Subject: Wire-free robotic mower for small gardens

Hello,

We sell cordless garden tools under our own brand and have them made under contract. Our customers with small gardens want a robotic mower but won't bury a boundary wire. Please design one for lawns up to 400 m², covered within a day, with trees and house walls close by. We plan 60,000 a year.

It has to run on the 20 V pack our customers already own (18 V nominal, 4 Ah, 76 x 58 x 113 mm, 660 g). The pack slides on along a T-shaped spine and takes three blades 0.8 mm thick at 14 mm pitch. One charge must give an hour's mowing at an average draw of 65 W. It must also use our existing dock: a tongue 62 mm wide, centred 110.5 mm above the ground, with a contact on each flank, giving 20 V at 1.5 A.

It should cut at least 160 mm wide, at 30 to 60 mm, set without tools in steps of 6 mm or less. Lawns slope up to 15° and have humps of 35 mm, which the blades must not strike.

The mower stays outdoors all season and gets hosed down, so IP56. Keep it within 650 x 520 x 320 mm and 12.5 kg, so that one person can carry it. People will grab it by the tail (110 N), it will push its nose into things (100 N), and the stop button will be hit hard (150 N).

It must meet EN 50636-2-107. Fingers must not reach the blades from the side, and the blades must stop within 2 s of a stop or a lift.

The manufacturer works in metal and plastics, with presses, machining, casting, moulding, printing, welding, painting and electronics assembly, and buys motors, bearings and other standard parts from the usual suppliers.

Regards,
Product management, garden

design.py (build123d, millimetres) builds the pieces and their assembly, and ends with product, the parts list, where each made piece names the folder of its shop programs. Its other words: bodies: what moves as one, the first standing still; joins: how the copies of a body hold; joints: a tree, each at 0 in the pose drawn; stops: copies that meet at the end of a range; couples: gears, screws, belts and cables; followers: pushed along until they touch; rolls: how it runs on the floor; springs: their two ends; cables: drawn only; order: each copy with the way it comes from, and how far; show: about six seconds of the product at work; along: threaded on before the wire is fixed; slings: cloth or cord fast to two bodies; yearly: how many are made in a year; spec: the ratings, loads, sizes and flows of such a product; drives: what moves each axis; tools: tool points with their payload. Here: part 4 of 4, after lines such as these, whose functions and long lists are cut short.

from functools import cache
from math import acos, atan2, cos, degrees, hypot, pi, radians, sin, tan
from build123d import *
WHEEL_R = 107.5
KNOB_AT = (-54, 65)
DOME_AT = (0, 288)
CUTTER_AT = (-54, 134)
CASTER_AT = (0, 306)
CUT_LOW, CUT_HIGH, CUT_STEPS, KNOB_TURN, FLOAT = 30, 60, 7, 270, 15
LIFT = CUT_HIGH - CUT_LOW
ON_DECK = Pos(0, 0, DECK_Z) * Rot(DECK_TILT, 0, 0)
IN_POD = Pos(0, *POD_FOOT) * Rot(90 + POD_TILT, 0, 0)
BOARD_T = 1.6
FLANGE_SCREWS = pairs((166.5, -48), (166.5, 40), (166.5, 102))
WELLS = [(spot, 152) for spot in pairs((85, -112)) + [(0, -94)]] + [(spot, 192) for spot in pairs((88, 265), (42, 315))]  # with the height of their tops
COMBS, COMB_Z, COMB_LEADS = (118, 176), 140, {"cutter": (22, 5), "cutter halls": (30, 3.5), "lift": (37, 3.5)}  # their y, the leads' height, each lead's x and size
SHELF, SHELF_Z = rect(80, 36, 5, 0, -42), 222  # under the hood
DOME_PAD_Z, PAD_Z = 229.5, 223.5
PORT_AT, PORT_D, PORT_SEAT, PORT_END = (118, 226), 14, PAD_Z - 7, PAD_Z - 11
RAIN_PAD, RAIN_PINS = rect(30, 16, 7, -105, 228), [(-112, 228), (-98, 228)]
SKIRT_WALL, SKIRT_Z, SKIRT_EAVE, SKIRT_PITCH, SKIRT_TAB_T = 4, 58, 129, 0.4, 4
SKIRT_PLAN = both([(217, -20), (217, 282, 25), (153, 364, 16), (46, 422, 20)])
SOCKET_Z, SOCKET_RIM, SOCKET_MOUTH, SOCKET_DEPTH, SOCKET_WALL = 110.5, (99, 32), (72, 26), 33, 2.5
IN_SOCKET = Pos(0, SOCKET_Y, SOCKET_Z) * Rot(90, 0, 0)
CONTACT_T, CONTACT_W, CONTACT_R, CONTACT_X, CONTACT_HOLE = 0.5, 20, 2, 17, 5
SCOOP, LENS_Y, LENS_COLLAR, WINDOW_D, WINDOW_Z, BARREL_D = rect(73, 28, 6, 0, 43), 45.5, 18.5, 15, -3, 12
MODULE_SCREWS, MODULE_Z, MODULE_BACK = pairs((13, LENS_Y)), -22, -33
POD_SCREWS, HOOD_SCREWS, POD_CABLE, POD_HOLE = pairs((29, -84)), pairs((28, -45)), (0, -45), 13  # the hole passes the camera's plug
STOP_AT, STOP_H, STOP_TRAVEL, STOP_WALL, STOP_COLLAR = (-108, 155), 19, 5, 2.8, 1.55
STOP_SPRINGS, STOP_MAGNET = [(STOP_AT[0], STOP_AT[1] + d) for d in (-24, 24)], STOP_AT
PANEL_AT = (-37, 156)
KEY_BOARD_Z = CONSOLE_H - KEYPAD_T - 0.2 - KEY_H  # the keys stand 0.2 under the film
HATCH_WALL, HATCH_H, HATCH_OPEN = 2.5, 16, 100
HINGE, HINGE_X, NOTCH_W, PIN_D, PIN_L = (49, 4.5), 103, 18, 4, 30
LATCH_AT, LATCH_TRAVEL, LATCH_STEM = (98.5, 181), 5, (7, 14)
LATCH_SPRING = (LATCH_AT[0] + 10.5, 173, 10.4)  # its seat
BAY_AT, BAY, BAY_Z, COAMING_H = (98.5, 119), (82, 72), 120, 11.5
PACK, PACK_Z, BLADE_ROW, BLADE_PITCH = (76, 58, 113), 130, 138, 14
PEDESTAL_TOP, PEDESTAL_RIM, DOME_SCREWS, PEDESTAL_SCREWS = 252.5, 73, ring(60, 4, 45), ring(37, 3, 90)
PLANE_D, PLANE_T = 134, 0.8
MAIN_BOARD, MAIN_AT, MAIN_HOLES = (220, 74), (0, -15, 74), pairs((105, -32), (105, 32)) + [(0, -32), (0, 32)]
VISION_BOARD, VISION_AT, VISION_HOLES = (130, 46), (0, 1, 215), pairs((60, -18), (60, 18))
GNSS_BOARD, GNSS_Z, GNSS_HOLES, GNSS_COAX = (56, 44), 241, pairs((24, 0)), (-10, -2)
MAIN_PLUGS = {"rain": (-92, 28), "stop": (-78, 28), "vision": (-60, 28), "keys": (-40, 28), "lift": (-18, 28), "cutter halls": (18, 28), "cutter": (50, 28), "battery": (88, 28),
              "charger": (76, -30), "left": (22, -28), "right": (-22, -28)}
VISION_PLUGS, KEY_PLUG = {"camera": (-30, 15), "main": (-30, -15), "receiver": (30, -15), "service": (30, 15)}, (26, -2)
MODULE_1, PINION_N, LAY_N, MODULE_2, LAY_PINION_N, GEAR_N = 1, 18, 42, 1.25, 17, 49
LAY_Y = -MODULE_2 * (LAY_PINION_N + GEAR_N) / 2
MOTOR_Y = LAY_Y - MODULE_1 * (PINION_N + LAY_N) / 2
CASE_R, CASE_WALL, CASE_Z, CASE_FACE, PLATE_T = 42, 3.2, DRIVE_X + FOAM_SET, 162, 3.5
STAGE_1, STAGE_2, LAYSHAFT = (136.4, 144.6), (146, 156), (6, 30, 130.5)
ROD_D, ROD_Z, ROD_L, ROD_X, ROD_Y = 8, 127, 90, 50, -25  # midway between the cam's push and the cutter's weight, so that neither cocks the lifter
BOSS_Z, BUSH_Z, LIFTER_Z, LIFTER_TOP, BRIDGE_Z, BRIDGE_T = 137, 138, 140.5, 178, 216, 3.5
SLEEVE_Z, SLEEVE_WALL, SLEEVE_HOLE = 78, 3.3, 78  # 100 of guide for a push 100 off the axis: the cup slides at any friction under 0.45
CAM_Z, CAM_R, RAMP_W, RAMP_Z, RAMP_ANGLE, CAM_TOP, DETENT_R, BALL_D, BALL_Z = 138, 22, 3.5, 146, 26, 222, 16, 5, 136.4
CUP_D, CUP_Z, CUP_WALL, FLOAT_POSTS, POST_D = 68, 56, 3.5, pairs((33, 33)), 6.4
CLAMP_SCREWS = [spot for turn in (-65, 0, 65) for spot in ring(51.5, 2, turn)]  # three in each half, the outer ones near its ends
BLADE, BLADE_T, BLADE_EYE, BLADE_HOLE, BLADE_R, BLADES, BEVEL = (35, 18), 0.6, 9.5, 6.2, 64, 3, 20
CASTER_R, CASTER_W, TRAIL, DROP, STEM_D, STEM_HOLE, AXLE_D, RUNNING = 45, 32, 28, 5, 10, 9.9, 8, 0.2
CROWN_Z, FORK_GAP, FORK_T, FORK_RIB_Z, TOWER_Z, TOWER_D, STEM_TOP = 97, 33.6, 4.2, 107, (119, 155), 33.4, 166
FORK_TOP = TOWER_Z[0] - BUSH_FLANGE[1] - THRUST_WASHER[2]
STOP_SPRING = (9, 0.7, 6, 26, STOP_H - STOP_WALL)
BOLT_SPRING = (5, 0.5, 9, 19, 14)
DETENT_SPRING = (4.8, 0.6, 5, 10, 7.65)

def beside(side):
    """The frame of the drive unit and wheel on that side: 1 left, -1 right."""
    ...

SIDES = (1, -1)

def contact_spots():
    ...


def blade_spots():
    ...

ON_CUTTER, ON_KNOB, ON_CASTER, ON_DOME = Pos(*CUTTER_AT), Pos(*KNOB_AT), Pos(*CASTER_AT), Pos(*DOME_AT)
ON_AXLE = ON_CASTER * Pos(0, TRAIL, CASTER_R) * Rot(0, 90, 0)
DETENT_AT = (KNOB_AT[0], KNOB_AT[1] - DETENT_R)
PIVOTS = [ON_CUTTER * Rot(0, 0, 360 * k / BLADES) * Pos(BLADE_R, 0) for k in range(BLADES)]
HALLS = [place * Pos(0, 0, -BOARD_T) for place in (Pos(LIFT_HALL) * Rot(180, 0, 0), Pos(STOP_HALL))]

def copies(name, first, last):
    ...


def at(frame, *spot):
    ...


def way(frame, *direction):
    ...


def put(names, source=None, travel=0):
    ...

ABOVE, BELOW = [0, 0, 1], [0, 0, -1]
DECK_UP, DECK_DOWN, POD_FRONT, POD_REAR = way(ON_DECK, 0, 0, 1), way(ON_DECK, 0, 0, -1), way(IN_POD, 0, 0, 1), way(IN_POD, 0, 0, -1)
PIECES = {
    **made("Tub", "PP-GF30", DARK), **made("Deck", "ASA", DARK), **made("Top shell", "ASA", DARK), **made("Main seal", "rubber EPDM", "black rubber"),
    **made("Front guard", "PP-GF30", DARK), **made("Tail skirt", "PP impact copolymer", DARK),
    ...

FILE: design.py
BODIES = {
    "frame": [],
    "knob": ["Height knob-1", "Knob retainer-1", "Height cam-1"],
    "detent": ["Detent ball-1"],
    "lifter": ["Lifter-1", *copies("Float screw", 1, 2), *copies("Float washer", 1, 2)],
    "carrier": ["Motor cup-1", "Motor seal-1", "Bellows-1", "Cutter motor-1", "Blade shield-1", *copies("Cutter motor screw", 1, 4), "Glide plate-1", *copies("Glide screw", 1, 4)],
    "cutter": ["Cutter rotor-1", "Cutter hub-1", "Shaft washer-1", "Cutter disc-1", *copies("Disc screw", 1, 4), *copies("Blade insert", 1, BLADES), *copies("Blade screw", 1, BLADES)],
    **{f"blade {k}": [f"Blade-{k}"] for k in range(1, BLADES + 1)},
    "caster races": [*copies("Caster bearing ring", 1, 2), *copies("Caster bush", 1, 2), "Bearing spacer-1", "Thrust washer-1", "Caster spring-1"],
    "caster fork": ["Caster fork-1", "Caster stem-1", "Stem clip-1", "Caster axle-1", "Axle clip-1", "Lift magnet-1"],
    "caster wheel": ["Caster wheel-1"],
    "stop button": ["Stop button-1", "Stop magnet-1"],
    "hatch": ["Battery hatch-1", "Hatch gasket-1", "Battery pad-1", "Latch spring-1"],
    "latch": ["Latch-1", "Latch bolt-1", "Latch screw-1"],
    "battery": ["Battery-1"],
    "port cap": ["Port cap-1"],
}

# the blade inserts are melted in; their knurl, those of electrodes and caster stem, the hinge pin's grooves and the retainer's teeth are not drawn
JOINS = [
    ["Breather-1", "Tub-1", "snap"], ["Service socket-1", "Deck-1", "snap"], ["Hinge pin-1", "Deck-1", "press"], ["Tower plug-1", "Tub-1", "press"],
    ["Scale ring-1", "Deck-1", "glue"], ["Keypad-1", "Console-1", "glue"], ["Display window-1", "Console-1", "glue"], ["Hatch gasket-1", "Battery hatch-1", "glue"],
    ["Battery pad-1", "Battery hatch-1", "glue"], ["Pedestal gasket-1", "Dome pedestal-1", "glue"], ["Drain gasket-1", "Deck-1", "glue"],
    ["Camera window-1", "Camera bezel-1", "glue"], ["Socket gasket-1", "Charging socket-1", "glue"], ["Antenna-1", "Ground plane-1", "glue"], ["Vision processor-1", "Vision board-1", "solder"],
    ["Heat sink-1", "Vision processor-1", "glue"], ["Knob retainer-1", "Height knob-1", "press"], ["Caster stem-1", "Caster fork-1", "press"],
    ["Lift magnet-1", "Caster stem-1", "glue"], ["Stop magnet-1", "Stop button-1", "glue"], *[[f"Caster bush-{k}", f"Caster bearing ring-{k}", "press"] for k in (1, 2)],
    *[[copy, "Deck-1", "press"] for copy in copies("Rain electrode", 1, 2)], *[["Terminal block-1", copy, "overmould"] for copy in copies("Battery terminal", 1, 3)],
    *[[copy, "Tub-1", "press"] for copy in copies("Caster bearing", 1, 2) + copies("Guide rod", 1, 2)], *[[copy, "Cutter disc-1", "press"] for copy in copies("Blade insert", 1, BLADES)],
]

JOINTS = [
    {"name": "knob", "type": "hinge", "on": "frame", "moves": "knob", "at": [*KNOB_AT, BRIDGE_Z], "axis": ABOVE, "range": [0, KNOB_TURN], "holds_by": ["Detent ball-1", "Height cam-1"]},
    {"name": "detent", "type": "slide", "on": "frame", "moves": "detent", "at": [*DETENT_AT, BALL_Z], "axis": ABOVE, "range": [-1.2, 0]},
    {"name": "height", "type": "slide", "on": "frame", "moves": "lifter", "at": [*CUTTER_AT, (BUSH_Z + LIFTER_TOP) / 2], "axis": ABOVE, "range": [0, LIFT]},
    # the ground lifts the cutter by the shield's toes, and its weight brings it back
    {"name": "float", "type": "slide", "on": "lifter", "moves": "carrier", "at": [*CUTTER_AT, (SLEEVE_Z + LIFTER_TOP) / 2], "axis": ABOVE, "range": [0, FLOAT], "holds_by": "load"},
    {"name": "cutter", "type": "hinge", "on": "carrier", "moves": "cutter", "at": [*CUTTER_AT, CUP_Z + 20], "axis": BELOW},
    *[{"name": f"blade {k}", "type": "hinge", "on": "cutter", "moves": f"blade {k}", "at": at(pivot, 0, 0, CUT_LOW), "axis": ABOVE} for k, pivot in enumerate(PIVOTS, 1)],
    {"name": "caster swivel", "type": "hinge", "on": "frame", "moves": "caster races", "at": [*CASTER_AT, TOWER_Z[0]], "axis": ABOVE},
    {"name": "caster drop", "type": "slide", "on": "caster races", "moves": "caster fork", "at": [*CASTER_AT, TOWER_Z[0]], "axis": BELOW, "range": [0, DROP], "lifted": True, "holds_by": "load"},
    {"name": "caster roll", "type": "hinge", "on": "caster fork", "moves": "caster wheel", "at": at(ON_AXLE, 0, 0, 0), "axis": [1, 0, 0]},
    {"name": "stop", "type": "slide", "on": "frame", "moves": "stop button", "at": at(ON_DECK, *STOP_AT, 5), "axis": DECK_DOWN, "range": [0, STOP_TRAVEL]},
    {"name": "hatch", "type": "hinge", "on": "frame", "moves": "hatch", "at": at(ON_DECK, HINGE_X, *HINGE), "axis": [1, 0, 0], "range": [0, HATCH_OPEN],
     "after": {"latch": LATCH_TRAVEL}, "holds_by": "hand"},
    {"name": "latch", "type": "slide", "on": "hatch", "moves": "latch", "at": at(ON_DECK, *LATCH_AT, HATCH_H), "axis": way(ON_DECK, 0, -1, 0), "range": [0, LATCH_TRAVEL]},
    # the pack is lifted out by hand once the hatch is open; until then its contacts and the hatch's pad hold it, and its own release catch is left out
    {"name": "battery", "type": "slide", "on": "frame", "moves": "battery", "at": [*BAY_AT, PACK_Z + 20], "axis": ABOVE, "range": [0, 125], "comes_out": True, "loose": True,
     "after": {"latch": LATCH_TRAVEL, "hatch": HATCH_OPEN}},
    {"name": "port cap", "type": "slide", "on": "frame", "moves": "port cap", "at": [*PORT_AT, PAD_Z], "axis": ABOVE, "range": [0, 20], "loose": True},
]

COUPLES, DRIVES, DRIVE_STEPS, WHEEL_STEPS = [], [], [], []

for n, (side, hand) in enumerate(zip(SIDES, ("left", "right")), 1):
    own = lambda name, each=1: copies(name, each * (n - 1) + 1, each * n)
    one = lambda name: f"{name}-{n}"
    (inner, outer), (inner_ring, outer_ring) = own("Spindle bearing", 2), own("Spindle bearing ring", 2)
    outside, inside = [side, 0, 0], [-side, 0, 0]
    BODIES[f"{hand} wheel"] = [*map(one, ("Spindle", "Wheel gear", "Gear spacer", "Wheel hub", "Wheel body", "Tyre", "Wheel face", "Hub cap", "Hub washer", "Hub spring washer", "Hub screw")), inner_ring, outer_ring, *own("Face screw", 3)]
    BODIES[f"{hand} lay gear"] = [one("Lay gear")]
    BODIES[f"{hand} motor"] = [one("Gearmotor shaft"), one("Pinion")]
    JOINTS += [{"name": f"{hand} {part}", "type": "hinge", "on": "frame", "moves": f"{hand} {part}", "at": [side * STAGE_2[0], y, WHEEL_R], "axis": [1, 0, 0]}
               for part, y in (("wheel", 0), ("lay gear", LAY_Y), ("motor", MOTOR_Y))]
    COUPLES += [{"follows": f"{hand} lay gear", "drive": f"{hand} wheel", "ratio": -GEAR_N / LAY_PINION_N, "between": [one("Lay gear"), one("Wheel gear")]},
                {"follows": f"{hand} motor", "drive": f"{hand} lay gear", "ratio": -LAY_N / PINION_N, "between": [one("Pinion"), one("Lay gear")]}]
    DRIVES += [{"joint": f"{hand} wheel", "by": [one("Gearmotor"), one("Gearmotor shaft")], "rated": 2.8, "peak": 6, "speed": 209}]  # 6.7:1 at 92%; a slope of 17 degrees asks 2.3
    # the pinion's glue is retaining compound; bearing seats ground to k5 and the lip seal's oversize are drawn at their nominal size
    JOINS += [[one("Pinion"), one("Gearmotor shaft"), "glue"], [one("Wheel gear"), one("Spindle"), "press"], [one("Layshaft"), one("Gear case"), "press"],
              [one("Lip seal"), one("Gear case"), "press"], [outer, one("Gear case"), "press"], [inner, one("Motor plate"), "press"],
              [inner_ring, one("Spindle"), "press"], [outer_ring, one("Spindle"), "press"], [one("Tyre"), one("Wheel body"), "overmould"],
              [one("Wheel hub"), one("Wheel body"), "press"], [one("Hub cap"), one("Wheel face"), "snap"]]
    # the layshaft, the lay gear's bore, the teeth and the seal's lip get 8 g of synthetic lithium grease, NLGI 2, before the motor plate shuts the case
    DRIVE_STEPS += [
        {"group": f"{hand} spindle", "steps": [put(one("Spindle")), put(one("Wheel gear"), inside, 30), put(one("Gear spacer"), inside, 20)]},
        {"group": f"{hand} motor plate", "steps": [put(one("Motor plate")), put([inner, inner_ring], outside, 15), put([one("Gearmotor"), one("Gearmotor shaft")], inside, 25),
                                                   put(own("Gearmotor screw", 4), outside, 15), put(one("Pinion"), outside, 15)]},
        {"group": f"{hand} drive", "steps": [put(one("Gear case")), put([outer, outer_ring], inside, 45), put(one("Layshaft"), inside, 35), put(f"@{hand} spindle", inside, 80),
                                             put(one("Lip seal"), outside, 40), put(one("Lay gear"), inside, 35), put(f"@{hand} motor plate", inside, 25), put(own("Plate screw", 2), inside, 15)]},
        put(one("Drive gasket"), outside, 60), put(f"@{hand} drive", outside, 150), put(own("Drive washer", 4), outside, 40), put(own("Drive screw", 4), outside, 40)]
    WHEEL_STEPS += [
        {"group": f"{hand} wheel", "steps": [put(one("Wheel body")), {"put": [one("Tyre")], "in_place": "poured"}, put(one("Wheel hub"), inside, 35),
                                             put(one("Wheel face"), outside, 20), put(own("Face screw", 3), inside, 40)]},
        put(f"@{hand} wheel", outside, 60), put(one("Hub washer"), outside, 20), put(one("Hub spring washer"), outside, 20),
        put(one("Hub screw"), outside, 35), put(one("Hub cap"), outside, 15)]
DRIVES += [{"joint": "cutter", "by": ["Cutter motor-1", "Cutter rotor-1"], "rated": 0.2, "peak": 0.28, "speed": 16800}]

ORDER = [
    put("Tub-1"), put("Breather-1", BELOW, 80), put("Tail skirt-1", BELOW, 175), put(copies("Skirt screw", 1, 6), BELOW, 140), *DRIVE_STEPS,
    {"group": "socket", "steps": [put("Charging socket-1"), put(copies("Charging contact", 1, 2), [0, -1, 0], 40), put(copies("Contact screw", 1, 2), [0, -1, 0], 45),
                                  put(copies("Contact washer", 1, 2), [0, 1, 0], 10), put(copies("Contact nut", 1, 2), [0, 1, 0], 10), put("Socket gasket-1", [0, -1, 0], 10)]},
    put("@socket", ABOVE, 130), put(copies("Socket screw", 1, 2), ABOVE, 100),
    put("Main board-1", ABOVE, 130), put(copies("Main board screw", 1, 6), ABOVE, 125),
    put(["Caster bearing-1", "Caster bearing ring-1"], BELOW, 70), put("Caster bush-1", BELOW, 70), put("Bearing spacer-1", ABOVE, 85),
    put(["Caster bearing-2", "Caster bearing ring-2"], ABOVE, 65), put("Caster bush-2", ABOVE, 60),
    {"group": "caster", "steps": [put("Caster fork-1"), put("Caster stem-1", BELOW, 140), put("Lift magnet-1", ABOVE, 10), put("Caster wheel-1", BELOW, 60),
                                  put("Caster axle-1", [-1, 0, 0], 55), put("Axle clip-1", ABOVE, 15), put("Caster spring-1", ABOVE, 65), put("Thrust washer-1", ABOVE, 55)]},
    put("@caster", BELOW, 115), {"put": ["Stem clip-1"], "path": [[-11.5, 0, 0], [0, 0, 50]]}, put("Tower plug-1", ABOVE, 55), put("Hall board-1", ABOVE, 45), put(copies("Hall board screw", 1, 2), ABOVE, 50),
    put(copies("Guide rod", 1, 2), ABOVE, 80), put("Detent spring-1", ABOVE, 80), put("Detent ball-1", ABOVE, 80), put("Height cam-1", ABOVE, 90), put("Lifter-1", ABOVE, 160),
    put("Motor cup-1", ABOVE, 175), put("Motor seal-1", ABOVE, 190), put(["Cutter motor-1", "Cutter rotor-1"], ABOVE, 190), put(copies("Float washer", 1, 2), ABOVE, 50), put(copies("Float screw", 1, 2), ABOVE, 55),
    put("Bridge-1", ABOVE, 95), put(copies("Bridge screw", 1, 2), ABOVE, 100),
    put("Bellows-1", BELOW, 130), *[{"put": [f"Clamp half-{k}"], "path": [[side * 22, 0, 0], [0, 0, -130]]} for k, side in enumerate(SIDES, 1)],
    put(copies("Clamp screw", 1, len(CLAMP_SCREWS)), BELOW, 135),
    put("Blade shield-1", BELOW, 65), put(copies("Cutter motor screw", 1, 4), BELOW, 70), put("Cutter hub-1", BELOW, 60), put("Shaft washer-1", BELOW, 45), put("Disc screw-1", BELOW, 50),
    {"group": "bezel", "steps": [put("Camera bezel-1"), put("Lens seal-1", POD_REAR, 10)]},
    {"group": "pod", "steps": [put("Camera housing-1"), put("@bezel", POD_FRONT, 15), put("Camera window-1", POD_FRONT, 15), put(copies("Bezel screw", 1, 2), POD_FRONT, 20),
                               put("Camera-1", POD_REAR, 25), put(copies("Camera screw", 1, 2), POD_REAR, 20)]},
    {"group": "dome", "steps": [put("Dome pedestal-1"), put("Receiver board-1", ABOVE, 25), put(copies("Receiver screw", 1, 2), ABOVE, 30), put("Ground plane-1", ABOVE, 15),
                                put("Antenna-1", ABOVE, 15), put("Dome seal-1", ABOVE, 15), put("Dome-1", ABOVE, 25), put(copies("Dome washer", 1, 4), BELOW, 35),
                                put(copies("Dome screw", 1, 4), BELOW, 45), put("Pedestal gasket-1", BELOW, 15)]},
    {"group": "stop", "steps": [put("Stop button-1"), put("Stop magnet-1", DECK_DOWN, 10), put(copies("Stop spring", 1, 2), DECK_DOWN, 20)]},
    {"group": "console", "steps": [put("Console-1"), put("Display window-1", DECK_UP, 10), put("Keypad-1", DECK_UP, 10), put("Key board-1", DECK_DOWN, 10),
                                   put(copies("Key board screw", 1, 4), DECK_DOWN, 15), put("@stop", DECK_DOWN, 30), put("Console gasket-1", DECK_DOWN, 15)]},
    {"group": "bolt", "steps": [put("Latch bolt-1"), put("Latch spring-1", DECK_UP, 10)]},
    {"group": "hatch", "steps": [put("Battery hatch-1"), put(["Hatch gasket-1", "Battery pad-1"], DECK_DOWN, 40), put("Latch-1", DECK_UP, 15), put("@bolt", DECK_DOWN, 40), put("Latch screw-1", DECK_DOWN, 45)]},
    {"group": "terminals", "steps": [put(copies("Battery terminal", 1, 3)), put("Terminal block-1", BELOW, 25)]},  # the block is injected round the blades
    {"group": "vision", "steps": [put("Vision board-1"), put("Vision processor-1", BELOW, 10), put("Heat sink-1", BELOW, 10)]},
    *[{"group": f"electrode {k}", "steps": [put(f"Rain electrode-{k}"), put(f"Rain seal-{k}", BELOW, 20)]} for k in (1, 2)],
    {"group": "cover", "steps": [
        put("Deck-1"), put("@electrode 1", ABOVE, 45), put("@electrode 2", ABOVE, 45), put("Service socket-1", ABOVE, 50), put("Port cap-1", ABOVE, 35),
        put("Drain gasket-1", BELOW, 15), put("Terminal gasket-1", ABOVE, 145), put("@terminals", ABOVE, 145), put(copies("Terminal screw", 1, 2), ABOVE, 145),
        put("@console", DECK_UP, 30), put(copies("Console washer", 1, 6), DECK_DOWN, 140), put(copies("Console screw", 1, 6), DECK_DOWN, 140),
        put("Hall board-2", BELOW, 130), put(copies("Hall board screw", 3, 4), BELOW, 135),
        put("Knob seal-1", ABOVE, 35), put("Scale ring-1", ABOVE, 35), put("Height knob-1", ABOVE, 45), put("Knob retainer-1", BELOW, 130),
        put("Top shell-1", ABOVE, 130), put(copies("Shell washer", 1, 2), BELOW, 125), put(copies("Shell screw", 1, 6), BELOW, 125),
        put("@pod", ABOVE, 80), put(copies("Housing screw", 1, 2), ABOVE, 90), put("Grommet-1", ABOVE, 50),
        put("Camera hood-1", ABOVE, 70), put(copies("Hood washer", 1, 2), BELOW, 125), put(copies("Hood screw", 1, 2), BELOW, 125),
        put("@dome", ABOVE, 50), put(copies("Pedestal screw", 1, 3), BELOW, 135),
        put("@vision", BELOW, 110), put(copies("Vision board screw", 1, 4), BELOW, 120)]},
    # cam and knob both stand at the lowest cut when the cover comes down
    put("Main seal-1", ABOVE, 100), put("@cover", ABOVE, 125), put(copies("Well washer", 1, len(WELLS)), BELOW, 205), put(copies("Deck screw", 1, len(FLANGE_SCREWS + WELLS)), BELOW, 205),
    put("Front guard-1", [0, -1, 0], 60), put(copies("Guard screw", 1, 3), BELOW, 70), *WHEEL_STEPS,
    {"group": "disc", "steps": [put("Cutter disc-1"), put(copies("Blade insert", 1, BLADES), BELOW, 10), put(copies("Blade", 1, BLADES), BELOW, 10), put(copies("Blade screw", 1, BLADES), BELOW, 15)]},
    put("@disc", BELOW, 45), put(copies("Disc screw", 2, 4), BELOW, 50), put("Glide plate-1", BELOW, 60), put(copies("Glide screw", 1, 4), BELOW, 45),
    put("Battery-1", ABOVE, 135), {"put": ["@hatch"], "path": [[0, -3.6, 0], [0, 0, 50]]}, put("Hinge pin-1", [-1, 0, 0], 80),
]


def lead(d, finish, *stations):
    """A cable through stations (point, direction), which lie on the frame unless a body is named first."""
    return {"d": d, "finish": f"{finish} plastic", "through": [[s[0] if len(s) == 3 else "frame", list(s[-2]), list(s[-1])] for s in stations]}


def to_main(plug, aside=0):
    x, y = MAIN_PLUGS[plug]
    return [(at(Pos(MAIN_AT), x + aside, y, z), BELOW) for z in (BOARD_T + 14, BOARD_T)]


def to_vision(plug):
    return [(at(Pos(VISION_AT) * Rot(180, 0, 0), *VISION_PLUGS[plug], z), ABOVE) for z in (BOARD_T + 8, BOARD_T)]


def slack(plug, aside=0):
    """A loop of 200 mm over the main board, so that the deck can be lifted and unplugged."""
    x = MAIN_PLUGS[plug][0] + aside
    return [((x, 10, 170), AHEAD), ((x, -52, 170), AHEAD), ((x, -69, 153), BELOW), ((x, -52, 136), ASTERN), ((x, -12, 134), ASTERN), *to_main(plug, aside)]


def combed(plug):
    x, _ = COMB_LEADS[plug]
    return [((x, y, COMB_Z), AHEAD) for y in COMBS[::-1]] + [((x, 50, COMB_Z), AHEAD), *to_main(plug)]


AHEAD, ASTERN = [0, -1, 0], [0, 1, 0]
# Rails: 18 V from the battery through a 10 A fuse and the main switch, a MOSFET that the on key or the dock closes and the controller holds or lets go;
#   9 A with all motors at their peak. 20 V, limited to 1.5 A, from the dock through a diode, a step-up stage that ends the charge at 21 V, and the charging
#   switch, which the dock closes by itself, so that a flat pack recovers. 12 V 0.1 A for the cutter's gate drivers and 5 V 1.5 A from the main board;
#   3.3 V from regulators on the main, vision and receiver boards; 1.8, 1.35 and 0.9 V for the vision processor.
# Wheel motors: a bridge each on the main board with a shunt in each leg, by which the controller holds the current under 1.8 A: a rise is a collision, and
#   a fall to no load a wheel off the ground. Phases, Hall sensors (the odometry) and brake share one 10-core lead, pinned alike on both sides.
# Cutter motor: a bridge of six MOSFETs with a shunt of its own, chopped at 4.9 A; one lead for the phases and one for the Hall sensors and the thermistor,
#   looped for height and float. At 90 C the controller slows the mower, which eases the cut.
# Brakes: each bridge shorts its motor's phases, and the disc stops in 0.3 s. On 17 degrees the mower would still creep at up to 4 cm/s, so each wheel motor has
#   a spring-applied brake too. Its coil is chopped to 1 W once it is open; the stop circuit cuts that current, and without power the brake stays shut.
# Stop circuit: two channels, each with a Hall sensor under the stop button, one over the caster (each pair on a 4-core lead) and an output of the inertial
#   sensor, which trips at 8 degrees of pitch or roll within a second (lifted by the nose or a side) or at 25 degrees of tilt. A trip, a broken core, a lost
#   magnet or a controller in reset brakes all three motors through comparators and gates; after a stop the mower restarts only from the keys.
# Battery thermistor, current and voltage, dock voltage, rain electrodes and key board: inputs of the main board's controller. Only the wheels' plugs are alike.
#   The electrodes can be touched, so their line has a clamp diode at its plug, and a resistor and a capacitor before the controller.
# Camera, satellite receiver and service socket: ports of the vision board, which has 5 V and a serial link from the main board. The antenna's coax ends on the receiver;
#   the Wi-Fi and Bluetooth module, which brings the position's corrections, has its own printed antenna.
# A lead of several cores is drawn as its jacket, and without its plug, tab or ring terminal
CABLES = [
    *[lead(d, colour, ((x, y, PACK_Z - 18), BELOW), ((x, y - 20, 92), AHEAD), ((MAIN_PLUGS["battery"][0] + 4 * k, 52, 125), [0, -0.6, 1]), *slack("battery", 4 * k))
      for k, (x, y), d, colour in zip((-1, 0, 1), blade_spots(), (2.6, 1.4, 2.6), ("red", "white", "black"))],
    *[lead(2, colour, (at(IN_SOCKET, *spot, CONTACT_T - SOCKET_DEPTH - 8), ASTERN), ((side * 14, -84, 114), [-side * 0.4, 1, 0.3]), ((8, -54 - side * 2, 122), [1, 1, 0]),
           ((50, -44 - side * 2, 118), [1, 0, -0.3]), *to_main("charger", side * 1.5))
      for side, spot, colour in zip(SIDES, contact_spots(), ("red", "black"))],
    *[lead(5, "black", (at(beside(side), 0, MOTOR_Y + 18, CASE_Z - 103), ASTERN), *to_main(hand)) for side, hand in zip(SIDES, ("left", "right"))],
    *[lead(COMB_LEADS[plug][1], "black", ("carrier", (CUTTER_AT[0] + x, CUTTER_AT[1], CUP_Z + CUP_WALL + 66), ABOVE), ("carrier", (CUTTER_AT[0] + x, 140, 164), [0, 0.3, 1]),
           ("carrier", (CUTTER_AT[0] + x, 172, 187), ASTERN), ((-16, 226 - x * 2, 176), [1, 0, -0.4]), *combed(plug)) for plug, x in (("cutter", 3), ("cutter halls", -3))],
    lead(3, "grey", (at(IN_POD, 0, LENS_Y, MODULE_BACK), POD_REAR), ((0, -64, 246), [0, 1, -0.4]), ((*POD_CABLE, SHELF_Z + 3), BELOW), ((*POD_CABLE, SHELF_Z - 8), BELOW),
         ((-15, -30, 192), [-1, 1, 0]), *to_vision("camera")),
    lead(3.5, "grey", *[(spot, BELOW) for spot, _ in to_vision("main")[::-1]], ((-40, 24, 186), [-0.6, 0, -1]), *slack("vision")),
    lead(3.5, "grey", ((*DOME_AT, GNSS_Z), BELOW), ((*DOME_AT, DOME_PAD_Z - 8), BELOW), ((12, 262, 202), [0.5, -1, 0]), ((30, 190, 202), AHEAD), ((30, 40, 191), AHEAD), *to_vision("receiver")),
    lead(1.2, "black", ((*DOME_AT, PEDESTAL_TOP + PLANE_T), BELOW), (at(ON_DOME, *GNSS_COAX, GNSS_Z + BOARD_T + 1.5), [-1, 0, 0])),
    lead(3.5, "black", ((*PORT_AT, PORT_END - 8), BELOW), ((95, 205, 182), [-1, -0.7, 0]), ((42, 160, 186), AHEAD), ((40, 6, 186), AHEAD), *to_vision("service")),
    lead(3.5, "grey", (at(ON_DECK * Pos(*PANEL_AT), *KEY_PLUG, KEY_BOARD_Z - BOARD_T), DECK_DOWN), ((-4, 143, 229), [0.5, -1, 0]), ((18, 122, 224), [1, -1, -0.5]),
         ((26, 92, 200), [0, -1, -0.7]), ((16, 42, 176), [-0.6, -1, -0.1]), *slack("keys")),
    lead(3.5, "grey", (at(HALLS[1], 0, 0, 0), BELOW), ((-118, 164, 218), [-1, -0.5, -0.8]), ((-134, 110, 196), AHEAD), ((-118, 45, 182), [0.6, -1, -0.3]), *slack("stop")),
    lead(3.5, "grey", (at(HALLS[0], 0, 0, 0), ABOVE), ((14, 270, 190), [0.5, -1, 0]), ((38, 226, 162), [0, -1, -0.6]), *combed("lift")),
    *[lead(1.4, "blue", ((*spot, PAD_Z - 14), BELOW), ((-122 + k, 200, 186), [-0.4, -1, 0]), ((-140 + k, 120, 176), AHEAD), ((-128 + k, 45, 172), [0.6, -1, 0]), *slack("rain", k - 1))
      for k, spot in zip((0, 2), RAIN_PINS)],
]

product = {
    "name": "Robotic lawn mower",
    "yearly": 60000,
    "pieces": PIECES,
    "bodies": BODIES,
    "joins": JOINS,
    "joints": JOINTS,
    "couples": COUPLES,
    "drives": DRIVES,
    "followers": [{"joint": "height", "between": ["Lifter-1", "Height cam-1"], "toward": -1}, {"joint": "detent", "between": ["Detent ball-1", "Height cam-1"], "toward": 1}],
    "stops": [{"joint": "knob", "at": end, "between": ["Height cam-1", "Tub-1"]} for end in (0, KNOB_TURN)] + [
        {"joint": "float", "at": 0, "between": ["Motor cup-1", "Lifter-1"]}, {"joint": "float", "at": FLOAT, "between": ["Motor cup-1", "Float washer-1"]},
        {"joint": "caster drop", "at": 0, "between": ["Caster fork-1", "Thrust washer-1"]}, {"joint": "caster drop", "at": DROP, "between": ["Stem clip-1", "Caster bush-2"]},
        {"joint": "stop", "at": 0, "between": ["Stop button-1", "Console-1"]}, {"joint": "stop", "at": STOP_TRAVEL, "between": ["Stop button-1", "Deck-1"]},
        {"joint": "battery", "at": 0, "between": ["Battery-1", "Terminal block-1"]}, *[{"joint": "latch", "at": end, "between": ["Latch-1", "Battery hatch-1"]} for end in (0, LATCH_TRAVEL)]],
    "springs": [{"copy": "Detent spring-1", "from": ["frame", [*DETENT_AT, ROD_Z]], "to": ["detent", [*DETENT_AT, ROD_Z + DETENT_SPRING[4]]]},
                {"copy": "Caster spring-1", "from": ["caster races", [*CASTER_AT, FORK_TOP]], "to": ["caster fork", [*CASTER_AT, FORK_RIB_Z]]},
                {"copy": "Latch spring-1", "from": ["hatch", at(ON_DECK, *LATCH_SPRING)], "to": ["latch", at(ON_DECK * Pos(LATCH_SPRING), 0, BOLT_SPRING[4], 0)]},
                *[{"copy": f"Stop spring-{k}", "from": ["frame", at(ON_DECK, *spot, 0)], "to": ["stop button", at(ON_DECK, *spot, STOP_SPRING[4])]} for k, spot in enumerate(STOP_SPRINGS, 1)]],
    "slings": [["Bellows-1", "frame", "carrier"]],  # a rubber bellows that folds and carries no load
    "rolls": {"along": [0, -1, 0], "wheels": [["left wheel", "Tyre-1"], ["right wheel", "Tyre-2"], ["caster roll", "Caster wheel-1"]]},
    "tools": [{"on": "Cutter disc-1", "at": [*CUTTER_AT, CUT_LOW], "payload_kg": 0}],  # a mower carries nothing
    "cables": CABLES,
    "order": ORDER,
    "show": [{"move": {"knob": 180}, "seconds": 1.2}, {"move": {"roll": 450, "cutter": 2160}, "seconds": 2.5, "steady": True},
             {"move": {"float": 12, "caster swivel": 180, "cutter": 2880}, "seconds": 0.8}, {"move": {"roll": 0, "float": 0, "cutter": 4320}, "seconds": 1.6},
             {"move": {"stop": STOP_TRAVEL}, "seconds": 0.2}, {"move": {"stop": 0}, "seconds": 0.2}],
    "spec": {"size": [457, 576, 283], "grams": 11500, "volts": 18, "watts": 65, "ip": 56, "run_hours": 1,
             "work": [{"drive": "knob", "by": "hand", "out": "height", "travel": LIFT, "newtons": 25}],
             "loads": [*[{"joint": drive["joint"], "newton_metres": drive["peak"]} for drive in DRIVES[1:]], {"joint": "knob", "newton_metres": 3},
                       {"on": "Stop button-1", "newtons": 150, "way": DECK_DOWN}, {"on": "Front guard-1", "newtons": 100, "way": ASTERN},
                       {"on": "Tail skirt-1", "newtons": 110, "way": ABOVE, "at": [0, SKIRT_PLAN[3][1] - SKIRT_WALL / 2, SKIRT_Z]}]},
}
